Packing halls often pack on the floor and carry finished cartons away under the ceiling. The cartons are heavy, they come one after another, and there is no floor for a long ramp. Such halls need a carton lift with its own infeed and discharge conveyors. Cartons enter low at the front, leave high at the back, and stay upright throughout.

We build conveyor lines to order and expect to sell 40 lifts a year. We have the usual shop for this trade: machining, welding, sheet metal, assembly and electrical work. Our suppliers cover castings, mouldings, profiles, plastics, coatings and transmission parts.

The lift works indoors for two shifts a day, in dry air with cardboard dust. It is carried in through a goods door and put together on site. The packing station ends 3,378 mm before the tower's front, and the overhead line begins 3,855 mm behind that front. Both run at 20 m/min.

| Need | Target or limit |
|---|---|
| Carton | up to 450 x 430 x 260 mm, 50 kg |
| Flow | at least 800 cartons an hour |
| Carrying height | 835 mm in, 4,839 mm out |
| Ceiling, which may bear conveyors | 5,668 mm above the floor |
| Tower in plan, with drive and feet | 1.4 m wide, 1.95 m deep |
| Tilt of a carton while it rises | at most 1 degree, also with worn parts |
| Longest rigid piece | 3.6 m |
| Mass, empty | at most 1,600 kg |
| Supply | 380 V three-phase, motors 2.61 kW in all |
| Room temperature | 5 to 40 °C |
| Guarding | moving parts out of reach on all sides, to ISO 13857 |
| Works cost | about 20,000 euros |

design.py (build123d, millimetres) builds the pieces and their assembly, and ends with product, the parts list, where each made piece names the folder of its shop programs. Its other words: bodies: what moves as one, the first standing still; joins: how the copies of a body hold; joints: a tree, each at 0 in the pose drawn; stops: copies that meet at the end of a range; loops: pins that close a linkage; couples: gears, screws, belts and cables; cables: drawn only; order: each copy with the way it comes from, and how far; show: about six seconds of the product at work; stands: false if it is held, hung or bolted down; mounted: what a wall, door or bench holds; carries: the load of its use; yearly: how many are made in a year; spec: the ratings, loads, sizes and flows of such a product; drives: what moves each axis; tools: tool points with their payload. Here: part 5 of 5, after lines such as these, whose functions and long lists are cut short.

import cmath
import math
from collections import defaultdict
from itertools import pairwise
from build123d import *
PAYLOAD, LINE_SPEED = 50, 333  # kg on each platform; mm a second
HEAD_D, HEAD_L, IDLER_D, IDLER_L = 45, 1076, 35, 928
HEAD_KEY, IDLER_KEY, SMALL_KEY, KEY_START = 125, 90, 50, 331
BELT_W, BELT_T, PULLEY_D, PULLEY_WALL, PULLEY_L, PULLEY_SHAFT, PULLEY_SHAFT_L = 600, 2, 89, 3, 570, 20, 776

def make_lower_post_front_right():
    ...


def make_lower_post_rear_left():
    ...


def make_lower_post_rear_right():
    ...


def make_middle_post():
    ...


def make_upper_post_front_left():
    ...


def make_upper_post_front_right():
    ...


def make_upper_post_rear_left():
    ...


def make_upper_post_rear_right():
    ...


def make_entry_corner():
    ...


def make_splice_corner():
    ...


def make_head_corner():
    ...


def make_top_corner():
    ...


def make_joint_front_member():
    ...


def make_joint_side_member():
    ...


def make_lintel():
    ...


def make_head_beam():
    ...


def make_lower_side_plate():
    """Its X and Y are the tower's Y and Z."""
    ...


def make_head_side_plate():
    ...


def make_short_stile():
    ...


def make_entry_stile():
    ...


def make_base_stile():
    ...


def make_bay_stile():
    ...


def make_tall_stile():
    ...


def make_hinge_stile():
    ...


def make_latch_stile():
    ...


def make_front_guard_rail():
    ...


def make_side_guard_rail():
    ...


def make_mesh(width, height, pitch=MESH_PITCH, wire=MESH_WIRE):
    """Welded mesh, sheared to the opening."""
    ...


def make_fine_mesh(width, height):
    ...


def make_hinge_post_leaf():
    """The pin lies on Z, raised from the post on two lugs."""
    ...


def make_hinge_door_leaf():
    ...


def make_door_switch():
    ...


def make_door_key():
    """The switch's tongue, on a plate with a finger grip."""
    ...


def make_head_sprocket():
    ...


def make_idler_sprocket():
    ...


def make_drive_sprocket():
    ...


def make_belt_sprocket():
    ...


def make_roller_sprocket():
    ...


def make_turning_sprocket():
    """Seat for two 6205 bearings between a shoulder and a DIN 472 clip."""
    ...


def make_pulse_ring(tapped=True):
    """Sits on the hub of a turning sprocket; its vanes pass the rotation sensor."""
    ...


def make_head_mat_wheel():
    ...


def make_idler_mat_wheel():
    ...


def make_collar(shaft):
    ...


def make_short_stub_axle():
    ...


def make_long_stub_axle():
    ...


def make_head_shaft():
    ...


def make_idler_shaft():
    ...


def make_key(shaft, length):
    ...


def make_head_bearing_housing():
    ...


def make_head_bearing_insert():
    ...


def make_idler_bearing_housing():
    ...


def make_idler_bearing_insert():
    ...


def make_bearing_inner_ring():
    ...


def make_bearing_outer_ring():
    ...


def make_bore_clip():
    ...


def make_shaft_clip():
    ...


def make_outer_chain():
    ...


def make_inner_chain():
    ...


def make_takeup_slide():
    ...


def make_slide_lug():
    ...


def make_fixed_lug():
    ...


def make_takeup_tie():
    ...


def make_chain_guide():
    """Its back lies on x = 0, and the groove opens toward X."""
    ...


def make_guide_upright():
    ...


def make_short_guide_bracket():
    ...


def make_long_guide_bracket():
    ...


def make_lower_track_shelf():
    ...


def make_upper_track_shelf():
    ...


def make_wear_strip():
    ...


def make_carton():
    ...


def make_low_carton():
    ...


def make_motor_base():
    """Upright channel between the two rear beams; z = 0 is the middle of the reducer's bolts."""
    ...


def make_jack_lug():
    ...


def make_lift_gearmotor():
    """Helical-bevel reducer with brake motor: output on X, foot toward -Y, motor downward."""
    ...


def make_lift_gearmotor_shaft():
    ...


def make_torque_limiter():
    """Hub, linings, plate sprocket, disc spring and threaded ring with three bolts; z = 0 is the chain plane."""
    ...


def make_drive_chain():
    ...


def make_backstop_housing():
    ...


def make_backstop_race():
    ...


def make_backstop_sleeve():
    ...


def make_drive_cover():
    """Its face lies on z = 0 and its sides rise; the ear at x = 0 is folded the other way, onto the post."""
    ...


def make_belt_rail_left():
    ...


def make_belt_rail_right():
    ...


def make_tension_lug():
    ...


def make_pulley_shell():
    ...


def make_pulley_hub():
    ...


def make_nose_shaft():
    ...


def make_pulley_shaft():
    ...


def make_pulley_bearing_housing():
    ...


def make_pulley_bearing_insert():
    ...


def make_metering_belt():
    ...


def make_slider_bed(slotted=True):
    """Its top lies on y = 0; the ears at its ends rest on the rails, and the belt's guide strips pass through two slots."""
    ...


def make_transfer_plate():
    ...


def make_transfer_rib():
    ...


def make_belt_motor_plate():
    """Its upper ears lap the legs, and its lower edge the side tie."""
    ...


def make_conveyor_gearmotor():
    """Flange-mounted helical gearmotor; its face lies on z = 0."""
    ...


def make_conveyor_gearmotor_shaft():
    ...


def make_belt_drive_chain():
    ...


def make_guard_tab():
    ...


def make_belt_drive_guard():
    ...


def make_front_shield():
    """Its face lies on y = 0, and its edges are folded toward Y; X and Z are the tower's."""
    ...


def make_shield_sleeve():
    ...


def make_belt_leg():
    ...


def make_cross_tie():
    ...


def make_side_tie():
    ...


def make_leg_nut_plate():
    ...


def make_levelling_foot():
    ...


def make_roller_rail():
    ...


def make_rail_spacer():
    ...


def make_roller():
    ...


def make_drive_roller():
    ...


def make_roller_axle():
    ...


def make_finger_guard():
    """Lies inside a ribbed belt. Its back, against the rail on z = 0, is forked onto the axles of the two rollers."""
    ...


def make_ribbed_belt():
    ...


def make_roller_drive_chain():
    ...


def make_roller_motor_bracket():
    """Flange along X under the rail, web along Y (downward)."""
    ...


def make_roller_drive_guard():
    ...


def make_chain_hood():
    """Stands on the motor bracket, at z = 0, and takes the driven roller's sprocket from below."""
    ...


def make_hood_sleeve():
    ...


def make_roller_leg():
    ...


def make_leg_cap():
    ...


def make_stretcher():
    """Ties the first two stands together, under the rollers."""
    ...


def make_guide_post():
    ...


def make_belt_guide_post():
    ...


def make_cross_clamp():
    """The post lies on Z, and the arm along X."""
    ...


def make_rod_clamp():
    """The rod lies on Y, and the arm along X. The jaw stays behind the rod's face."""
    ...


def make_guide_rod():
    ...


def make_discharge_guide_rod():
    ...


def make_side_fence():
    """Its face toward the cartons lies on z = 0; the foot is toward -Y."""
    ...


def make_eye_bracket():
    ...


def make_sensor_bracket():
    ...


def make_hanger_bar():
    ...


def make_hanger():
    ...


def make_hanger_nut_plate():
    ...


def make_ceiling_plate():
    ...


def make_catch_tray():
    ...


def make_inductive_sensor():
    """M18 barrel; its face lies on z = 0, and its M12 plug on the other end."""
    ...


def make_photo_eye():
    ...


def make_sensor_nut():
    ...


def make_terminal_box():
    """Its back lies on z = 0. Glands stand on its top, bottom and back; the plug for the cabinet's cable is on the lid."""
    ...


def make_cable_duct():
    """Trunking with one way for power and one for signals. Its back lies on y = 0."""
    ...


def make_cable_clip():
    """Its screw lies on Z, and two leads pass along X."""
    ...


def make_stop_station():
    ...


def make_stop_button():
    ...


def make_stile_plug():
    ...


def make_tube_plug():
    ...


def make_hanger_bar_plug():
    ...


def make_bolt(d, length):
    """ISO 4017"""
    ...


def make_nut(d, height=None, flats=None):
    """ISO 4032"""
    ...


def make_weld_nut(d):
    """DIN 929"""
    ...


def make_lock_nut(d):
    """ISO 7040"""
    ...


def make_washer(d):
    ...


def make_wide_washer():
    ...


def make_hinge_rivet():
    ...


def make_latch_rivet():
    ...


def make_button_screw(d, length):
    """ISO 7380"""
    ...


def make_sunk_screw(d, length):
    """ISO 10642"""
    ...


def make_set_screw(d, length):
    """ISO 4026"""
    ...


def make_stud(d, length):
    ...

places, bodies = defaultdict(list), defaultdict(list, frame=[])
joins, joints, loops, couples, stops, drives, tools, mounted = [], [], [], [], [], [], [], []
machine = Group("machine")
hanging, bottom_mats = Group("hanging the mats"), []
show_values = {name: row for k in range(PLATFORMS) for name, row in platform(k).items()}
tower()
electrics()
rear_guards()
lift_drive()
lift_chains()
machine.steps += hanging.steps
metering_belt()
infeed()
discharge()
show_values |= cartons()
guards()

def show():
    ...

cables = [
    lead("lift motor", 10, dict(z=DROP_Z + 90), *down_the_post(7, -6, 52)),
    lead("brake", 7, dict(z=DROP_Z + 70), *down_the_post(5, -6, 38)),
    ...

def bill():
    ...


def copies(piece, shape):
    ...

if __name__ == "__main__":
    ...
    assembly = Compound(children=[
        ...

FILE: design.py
        *copies("Lower post rear left", make_lower_post_rear_left()),  # Lower post rear left
        *copies("Bolt M12x16", make_bolt(12, 16)),  # Bolt M12x16
        *copies("Lower side plate", make_lower_side_plate()),  # Lower side plate
        *copies("Entry corner", make_entry_corner()),  # Entry corner
        *copies("Fixed lug", make_fixed_lug()),  # Fixed lug
        *copies("Lower track shelf", make_lower_track_shelf()),  # Lower track shelf
        *copies("Bolt M8x12", make_bolt(8, 12)),  # Bolt M8x12
        *copies("Wear strip", make_wear_strip()),  # Wear strip
        *copies("Sunk screw M4x20", make_sunk_screw(4, 20)),  # Sunk screw M4x20
        *copies("Turning sprocket", make_turning_sprocket()),  # Turning sprocket
        *copies("Bearing outer ring", make_bearing_outer_ring()),  # Bearing outer ring
        *copies("Bearing inner ring", make_bearing_inner_ring()),  # Bearing inner ring
        *copies("Bore clip", make_bore_clip()),  # Bore clip
        *copies("Short stub axle", make_short_stub_axle()),  # Short stub axle
        *copies("Shaft clip", make_shaft_clip()),  # Shaft clip
        *copies("Nut M20", make_nut(20)),  # Nut M20
        *copies("Long stub axle", make_long_stub_axle()),  # Long stub axle
        *copies("Idler bearing housing", make_idler_bearing_housing()),  # Idler bearing housing
        *copies("Idler bearing insert", make_idler_bearing_insert()),  # Idler bearing insert
        *copies("Bolt M12x40", make_bolt(12, 40)),  # Bolt M12x40
        *copies("Nut M12", make_nut(12)),  # Nut M12
        *copies("Idler shaft", make_idler_shaft()),  # Idler shaft
        *copies("Idler collar", make_collar(IDLER_D)),  # Idler collar
        *copies("Idler mat wheel", make_idler_mat_wheel()),  # Idler mat wheel
        *copies("Idler key", make_key(IDLER_D, IDLER_KEY)),  # Idler key
        *copies("Idler sprocket", make_idler_sprocket()),  # Idler sprocket
        *copies("Set screw M8x10", make_set_screw(8, 10)),  # Set screw M8x10
        *copies("Pulse ring", make_pulse_ring()),  # Pulse ring
        *copies("Set screw M6x10", make_set_screw(6, 10)),  # Set screw M6x10
        *copies("Sensor bracket", make_sensor_bracket()),  # Sensor bracket
        *copies("Inductive sensor", make_inductive_sensor()),  # Inductive sensor
        *copies("Sensor nut", make_sensor_nut()),  # Sensor nut
        *copies("Cable clip", make_cable_clip()),  # Cable clip
        *copies("Set screw M6x6", make_set_screw(6, 6)),  # Set screw M6x6
        *copies("Takeup slide", make_takeup_slide()),  # Takeup slide
        *copies("Slide lug", make_slide_lug()),  # Slide lug
        *copies("Bolt M16x200", make_bolt(16, 200)),  # Bolt M16x200
        *copies("Washer M12", make_washer(12)),  # Washer M12
        *copies("Bolt M12x30", make_bolt(12, 30)),  # Bolt M12x30
        *copies("Takeup tie", make_takeup_tie()),  # Takeup tie
        *copies("Bolt M12x25", make_bolt(12, 25)),  # Bolt M12x25
        *copies("Lintel", make_lintel()),  # Lintel
        *copies("Lower post front right", make_lower_post_front_right()),  # Lower post front right
        *copies("Lower post rear right", make_lower_post_rear_right()),  # Lower post rear right
        *copies("Bolt M12x20", make_bolt(12, 20)),  # Bolt M12x20
        *copies("Splice corner", make_splice_corner()),  # Splice corner
        *copies("Joint front member", make_joint_front_member()),  # Joint front member
        *copies("Joint side member", make_joint_side_member()),  # Joint side member
        *copies("Middle post", make_middle_post()),  # Middle post
        *copies("Guide upright", make_guide_upright()),  # Guide upright
        *copies("Short guide bracket", make_short_guide_bracket()),  # Short guide bracket
        *copies("Chain guide", make_chain_guide()),  # Chain guide
        *copies("Lock nut M6", make_lock_nut(6)),  # Lock nut M6
        *copies("Tube plug", make_tube_plug()),  # Tube plug
        *copies("Bolt M6x12", make_bolt(6, 12)),  # Bolt M6x12
        *copies("Long guide bracket", make_long_guide_bracket()),  # Long guide bracket
        *copies("Upper post front left", make_upper_post_front_left()),  # Upper post front left
        *copies("Upper post rear left", make_upper_post_rear_left()),  # Upper post rear left
        *copies("Motor base", make_motor_base()),  # Motor base
        *copies("Head beam", make_head_beam()),  # Head beam
        *copies("Jack lug", make_jack_lug()),  # Jack lug
        *copies("Head side plate", make_head_side_plate()),  # Head side plate
        *copies("Head corner", make_head_corner()),  # Head corner
        *copies("Upper track shelf", make_upper_track_shelf()),  # Upper track shelf
        *copies("Head bearing housing", make_head_bearing_housing()),  # Head bearing housing
        *copies("Head bearing insert", make_head_bearing_insert()),  # Head bearing insert
        *copies("Bolt M14x40", make_bolt(14, 40)),  # Bolt M14x40
        *copies("Nut M14", make_nut(14)),  # Nut M14
        *copies("Backstop housing", make_backstop_housing()),  # Backstop housing
        *copies("Backstop race", make_backstop_race()),  # Backstop race
        *copies("Backstop sleeve", make_backstop_sleeve()),  # Backstop sleeve
        *copies("Bolt M10x20", make_bolt(10, 20)),  # Bolt M10x20
        *copies("Head shaft", make_head_shaft()),  # Head shaft
        *copies("Head collar", make_collar(HEAD_D)),  # Head collar
        *copies("Head mat wheel", make_head_mat_wheel()),  # Head mat wheel
        *copies("Head key", make_key(HEAD_D, HEAD_KEY)),  # Head key
        *copies("Head sprocket", make_head_sprocket()),  # Head sprocket
        *copies("Drive sprocket", make_drive_sprocket()),  # Drive sprocket
        *copies("Upper post front right", make_upper_post_front_right()),  # Upper post front right
        *copies("Upper post rear right", make_upper_post_rear_right()),  # Upper post rear right
        *copies("Top corner", make_top_corner()),  # Top corner
        *copies("Terminal box", make_terminal_box()),  # Terminal box
        *copies("Button screw M6x12", make_button_screw(6, 12)),  # Button screw M6x12
        *copies("Cable duct", make_cable_duct()),  # Cable duct
        *copies("Stop station", make_stop_station()),  # Stop station
        *copies("Stop button", make_stop_button()),  # Stop button
        *copies("Tall stile", make_tall_stile()),  # Tall stile
        *copies("Front guard rail", make_front_guard_rail()),  # Front guard rail
        *copies("Fine mesh 766x1240", make_fine_mesh(766, 1240)),  # Fine mesh 766x1240
        *copies("Fine mesh 766x630", make_fine_mesh(766, 630)),  # Fine mesh 766x630
        *copies("Stile plug", make_stile_plug()),  # Stile plug
        *copies("Bay stile", make_bay_stile()),  # Bay stile
        *copies("Mesh 766x1240", make_mesh(766, 1240)),  # Mesh 766x1240
        *copies("Short stile", make_short_stile()),  # Short stile
        *copies("Mesh 766x580", make_mesh(766, 580)),  # Mesh 766x580
        *copies("Lift gearmotor", make_lift_gearmotor()),  # Lift gearmotor
        *copies("Lift gearmotor shaft", make_lift_gearmotor_shaft()),  # Lift gearmotor shaft
        *copies("Bolt M12x70", make_bolt(12, 70)),  # Bolt M12x70
        *copies("Torque limiter", make_torque_limiter()),  # Torque limiter
        *copies("Drive chain", make_drive_chain()),  # Drive chain
        *copies("Drive cover", make_drive_cover()),  # Drive cover
        *copies("Outer chain", make_outer_chain()),  # Outer chain
        *copies("Inner chain", make_inner_chain()),  # Inner chain
        *copies("Belt leg", make_belt_leg()),  # Belt leg
        *copies("Cross tie", make_cross_tie()),  # Cross tie
        *copies("Leg nut plate", make_leg_nut_plate()),  # Leg nut plate
        *copies("Weld nut M16", make_weld_nut(16)),  # Weld nut M16
        *copies("Side tie", make_side_tie()),  # Side tie
        *copies("Belt motor plate", make_belt_motor_plate()),  # Belt motor plate
        *copies("Guard tab", make_guard_tab()),  # Guard tab
        *copies("Weld nut M10", make_weld_nut(10)),  # Weld nut M10
        *copies("Levelling foot", make_levelling_foot()),  # Levelling foot
        *copies("Conveyor gearmotor", make_conveyor_gearmotor()),  # Conveyor gearmotor
        *copies("Conveyor gearmotor shaft", make_conveyor_gearmotor_shaft()),  # Conveyor gearmotor shaft
        *copies("Washer M8", make_washer(8)),  # Washer M8
        *copies("Bolt M8x20", make_bolt(8, 20)),  # Bolt M8x20
        *copies("Belt sprocket", make_belt_sprocket()),  # Belt sprocket
        *copies("Belt rail left", make_belt_rail_left()),  # Belt rail left
        *copies("Tension lug", make_tension_lug()),  # Tension lug
        *copies("Pulley bearing housing", make_pulley_bearing_housing()),  # Pulley bearing housing
        *copies("Pulley bearing insert", make_pulley_bearing_insert()),  # Pulley bearing insert
        *copies("Bolt M10x25", make_bolt(10, 25)),  # Bolt M10x25
        *copies("Nut M10", make_nut(10)),  # Nut M10
        *copies("Belt guide post", make_belt_guide_post()),  # Belt guide post
        *copies("Nut M8", make_nut(8)),  # Nut M8
        *copies("Bolt M8x40", make_bolt(8, 40)),  # Bolt M8x40
        *copies("Pulley shell", make_pulley_shell()),  # Pulley shell
        *copies("Pulley hub", make_pulley_hub()),  # Pulley hub
        *copies("Nose shaft", make_nose_shaft()),  # Nose shaft
        *copies("Pulley key", make_key(PULLEY_SHAFT, SMALL_KEY)),  # Pulley key
        *copies("Pulley shaft", make_pulley_shaft()),  # Pulley shaft
        *copies("Belt rail right", make_belt_rail_right()),  # Belt rail right
        *copies("Slider bed", make_slider_bed()),  # Slider bed
        *copies("Front shield", make_front_shield()),  # Front shield
        *copies("Shield sleeve", make_shield_sleeve()),  # Shield sleeve

        *copies("Wide washer", make_wide_washer()),  # Wide washer
        *copies("Transfer plate", make_transfer_plate()),  # Transfer plate
        *copies("Transfer rib", make_transfer_rib()),  # Transfer rib
        *copies("Metering belt", make_metering_belt()),  # Metering belt
        *copies("Belt drive chain", make_belt_drive_chain()),  # Belt drive chain
        *copies("Belt drive guard", make_belt_drive_guard()),  # Belt drive guard
        *copies("Stud M10x16", make_stud(10, 16)),  # Stud M10x16
        *copies("Roller rail", make_roller_rail()),  # Roller rail
        *copies("Rail spacer", make_rail_spacer()),  # Rail spacer
        *copies("Roller", make_roller()),  # Roller
        *copies("Roller axle", make_roller_axle()),  # Roller axle
        *copies("Drive roller", make_drive_roller()),  # Drive roller
        *copies("Drive roller axle", make_roller_axle()),  # Drive roller axle
        *copies("Ribbed belt", make_ribbed_belt()),  # Ribbed belt
        *copies("Finger guard", make_finger_guard()),  # Finger guard
        *copies("Bolt M8x45", make_bolt(8, 45)),  # Bolt M8x45
        *copies("Roller motor bracket", make_roller_motor_bracket()),  # Roller motor bracket
        *copies("Roller sprocket", make_roller_sprocket()),  # Roller sprocket
        *copies("Bolt M8x16", make_bolt(8, 16)),  # Bolt M8x16
        *copies("Roller drive chain", make_roller_drive_chain()),  # Roller drive chain
        *copies("Chain hood", make_chain_hood()),  # Chain hood
        *copies("Hood sleeve", make_hood_sleeve()),  # Hood sleeve
        *copies("Washer M6", make_washer(6)),  # Washer M6
        *copies("Button screw M6x20", make_button_screw(6, 20)),  # Button screw M6x20
        *copies("Roller drive guard", make_roller_drive_guard()),  # Roller drive guard
        *copies("Eye bracket", make_eye_bracket()),  # Eye bracket
        *copies("Button screw M8x16", make_button_screw(8, 16)),  # Button screw M8x16
        *copies("Photo eye", make_photo_eye()),  # Photo eye
        *copies("Roller leg", make_roller_leg()),  # Roller leg
        *copies("Leg cap", make_leg_cap()),  # Leg cap
        *copies("Stretcher", make_stretcher()),  # Stretcher
        *copies("Guide post", make_guide_post()),  # Guide post
        *copies("Guide rod", make_guide_rod()),  # Guide rod
        *copies("Discharge guide rod", make_discharge_guide_rod()),  # Discharge guide rod
        *copies("Cross clamp", make_cross_clamp()),  # Cross clamp
        *copies("Rod clamp", make_rod_clamp()),  # Rod clamp
        *copies("Side fence", make_side_fence()),  # Side fence
        *copies("Hanger bar", make_hanger_bar()),  # Hanger bar
        *copies("Catch tray", make_catch_tray()),  # Catch tray
        *copies("Hanger bar plug", make_hanger_bar_plug()),  # Hanger bar plug
        *copies("Stud M16x190", make_stud(16, 190)),  # Stud M16x190
        *copies("Washer M16", make_washer(16)),  # Washer M16
        *copies("Lock nut M16", make_lock_nut(16)),  # Lock nut M16
        *copies("Hanger", make_hanger()),  # Hanger
        *copies("Ceiling plate", make_ceiling_plate()),  # Ceiling plate
        *copies("Hanger nut plate", make_hanger_nut_plate()),  # Hanger nut plate
        *copies("Carton", make_carton()),  # Carton
        *copies("Low carton", make_low_carton()),  # Low carton
        *copies("Entry stile", make_entry_stile()),  # Entry stile
        *copies("Mesh 766x845", make_mesh(766, 845)),  # Mesh 766x845
        *copies("Mesh 766x630", make_mesh(766, 630)),  # Mesh 766x630
        *copies("Base stile", make_base_stile()),  # Base stile
        *copies("Side guard rail", make_side_guard_rail()),  # Side guard rail
        *copies("Fine mesh 1020x1135", make_fine_mesh(1020, 1135)),  # Fine mesh 1020x1135
        *copies("Fine mesh 1020x580", make_fine_mesh(1020, 580)),  # Fine mesh 1020x580
        *copies("Fine mesh 1020x1240", make_fine_mesh(1020, 1240)),  # Fine mesh 1020x1240
        *copies("Mesh 1020x935", make_mesh(1020, 935)),  # Mesh 1020x935
        *copies("Hinge stile", make_hinge_stile()),  # Hinge stile
        *copies("Latch stile", make_latch_stile()),  # Latch stile
        *copies("Hinge post leaf", make_hinge_post_leaf()),  # Hinge post leaf
        *copies("Hinge door leaf", make_hinge_door_leaf()),  # Hinge door leaf
        *copies("Hinge rivet", make_hinge_rivet()),  # Hinge rivet
        *copies("Button screw M6x16", make_button_screw(6, 16)),  # Button screw M6x16
        *copies("Door switch", make_door_switch()),  # Door switch
        *copies("Button screw M6x35", make_button_screw(6, 35)),  # Button screw M6x35
        *copies("Door key", make_door_key()),  # Door key
        *copies("Latch rivet", make_latch_rivet()),  # Latch rivet
    ])

product = {
    "name": "Continuous Z-path carton lift",
    "yearly": 40,
    "pieces": bill(),
    "bodies": dict(bodies),
    "joins": joins,
    "joints": joints,
    "loops": loops,
    "stops": stops,
    "couples": couples,
    "drives": drives,
    "tools": tools,
    "cables": cables,
    "order": machine.steps,
    "show": show(),
    "carries": [{"on": [f"Slat-{j}" for j in range(3, 14)], "newtons": PAYLOAD * 9.81}],
    "stands": False,
    "mounted": mounted,
    "spec": {
        "grams": 1260000,
        "volts": 380,
        "watts": 2610,
    },
}
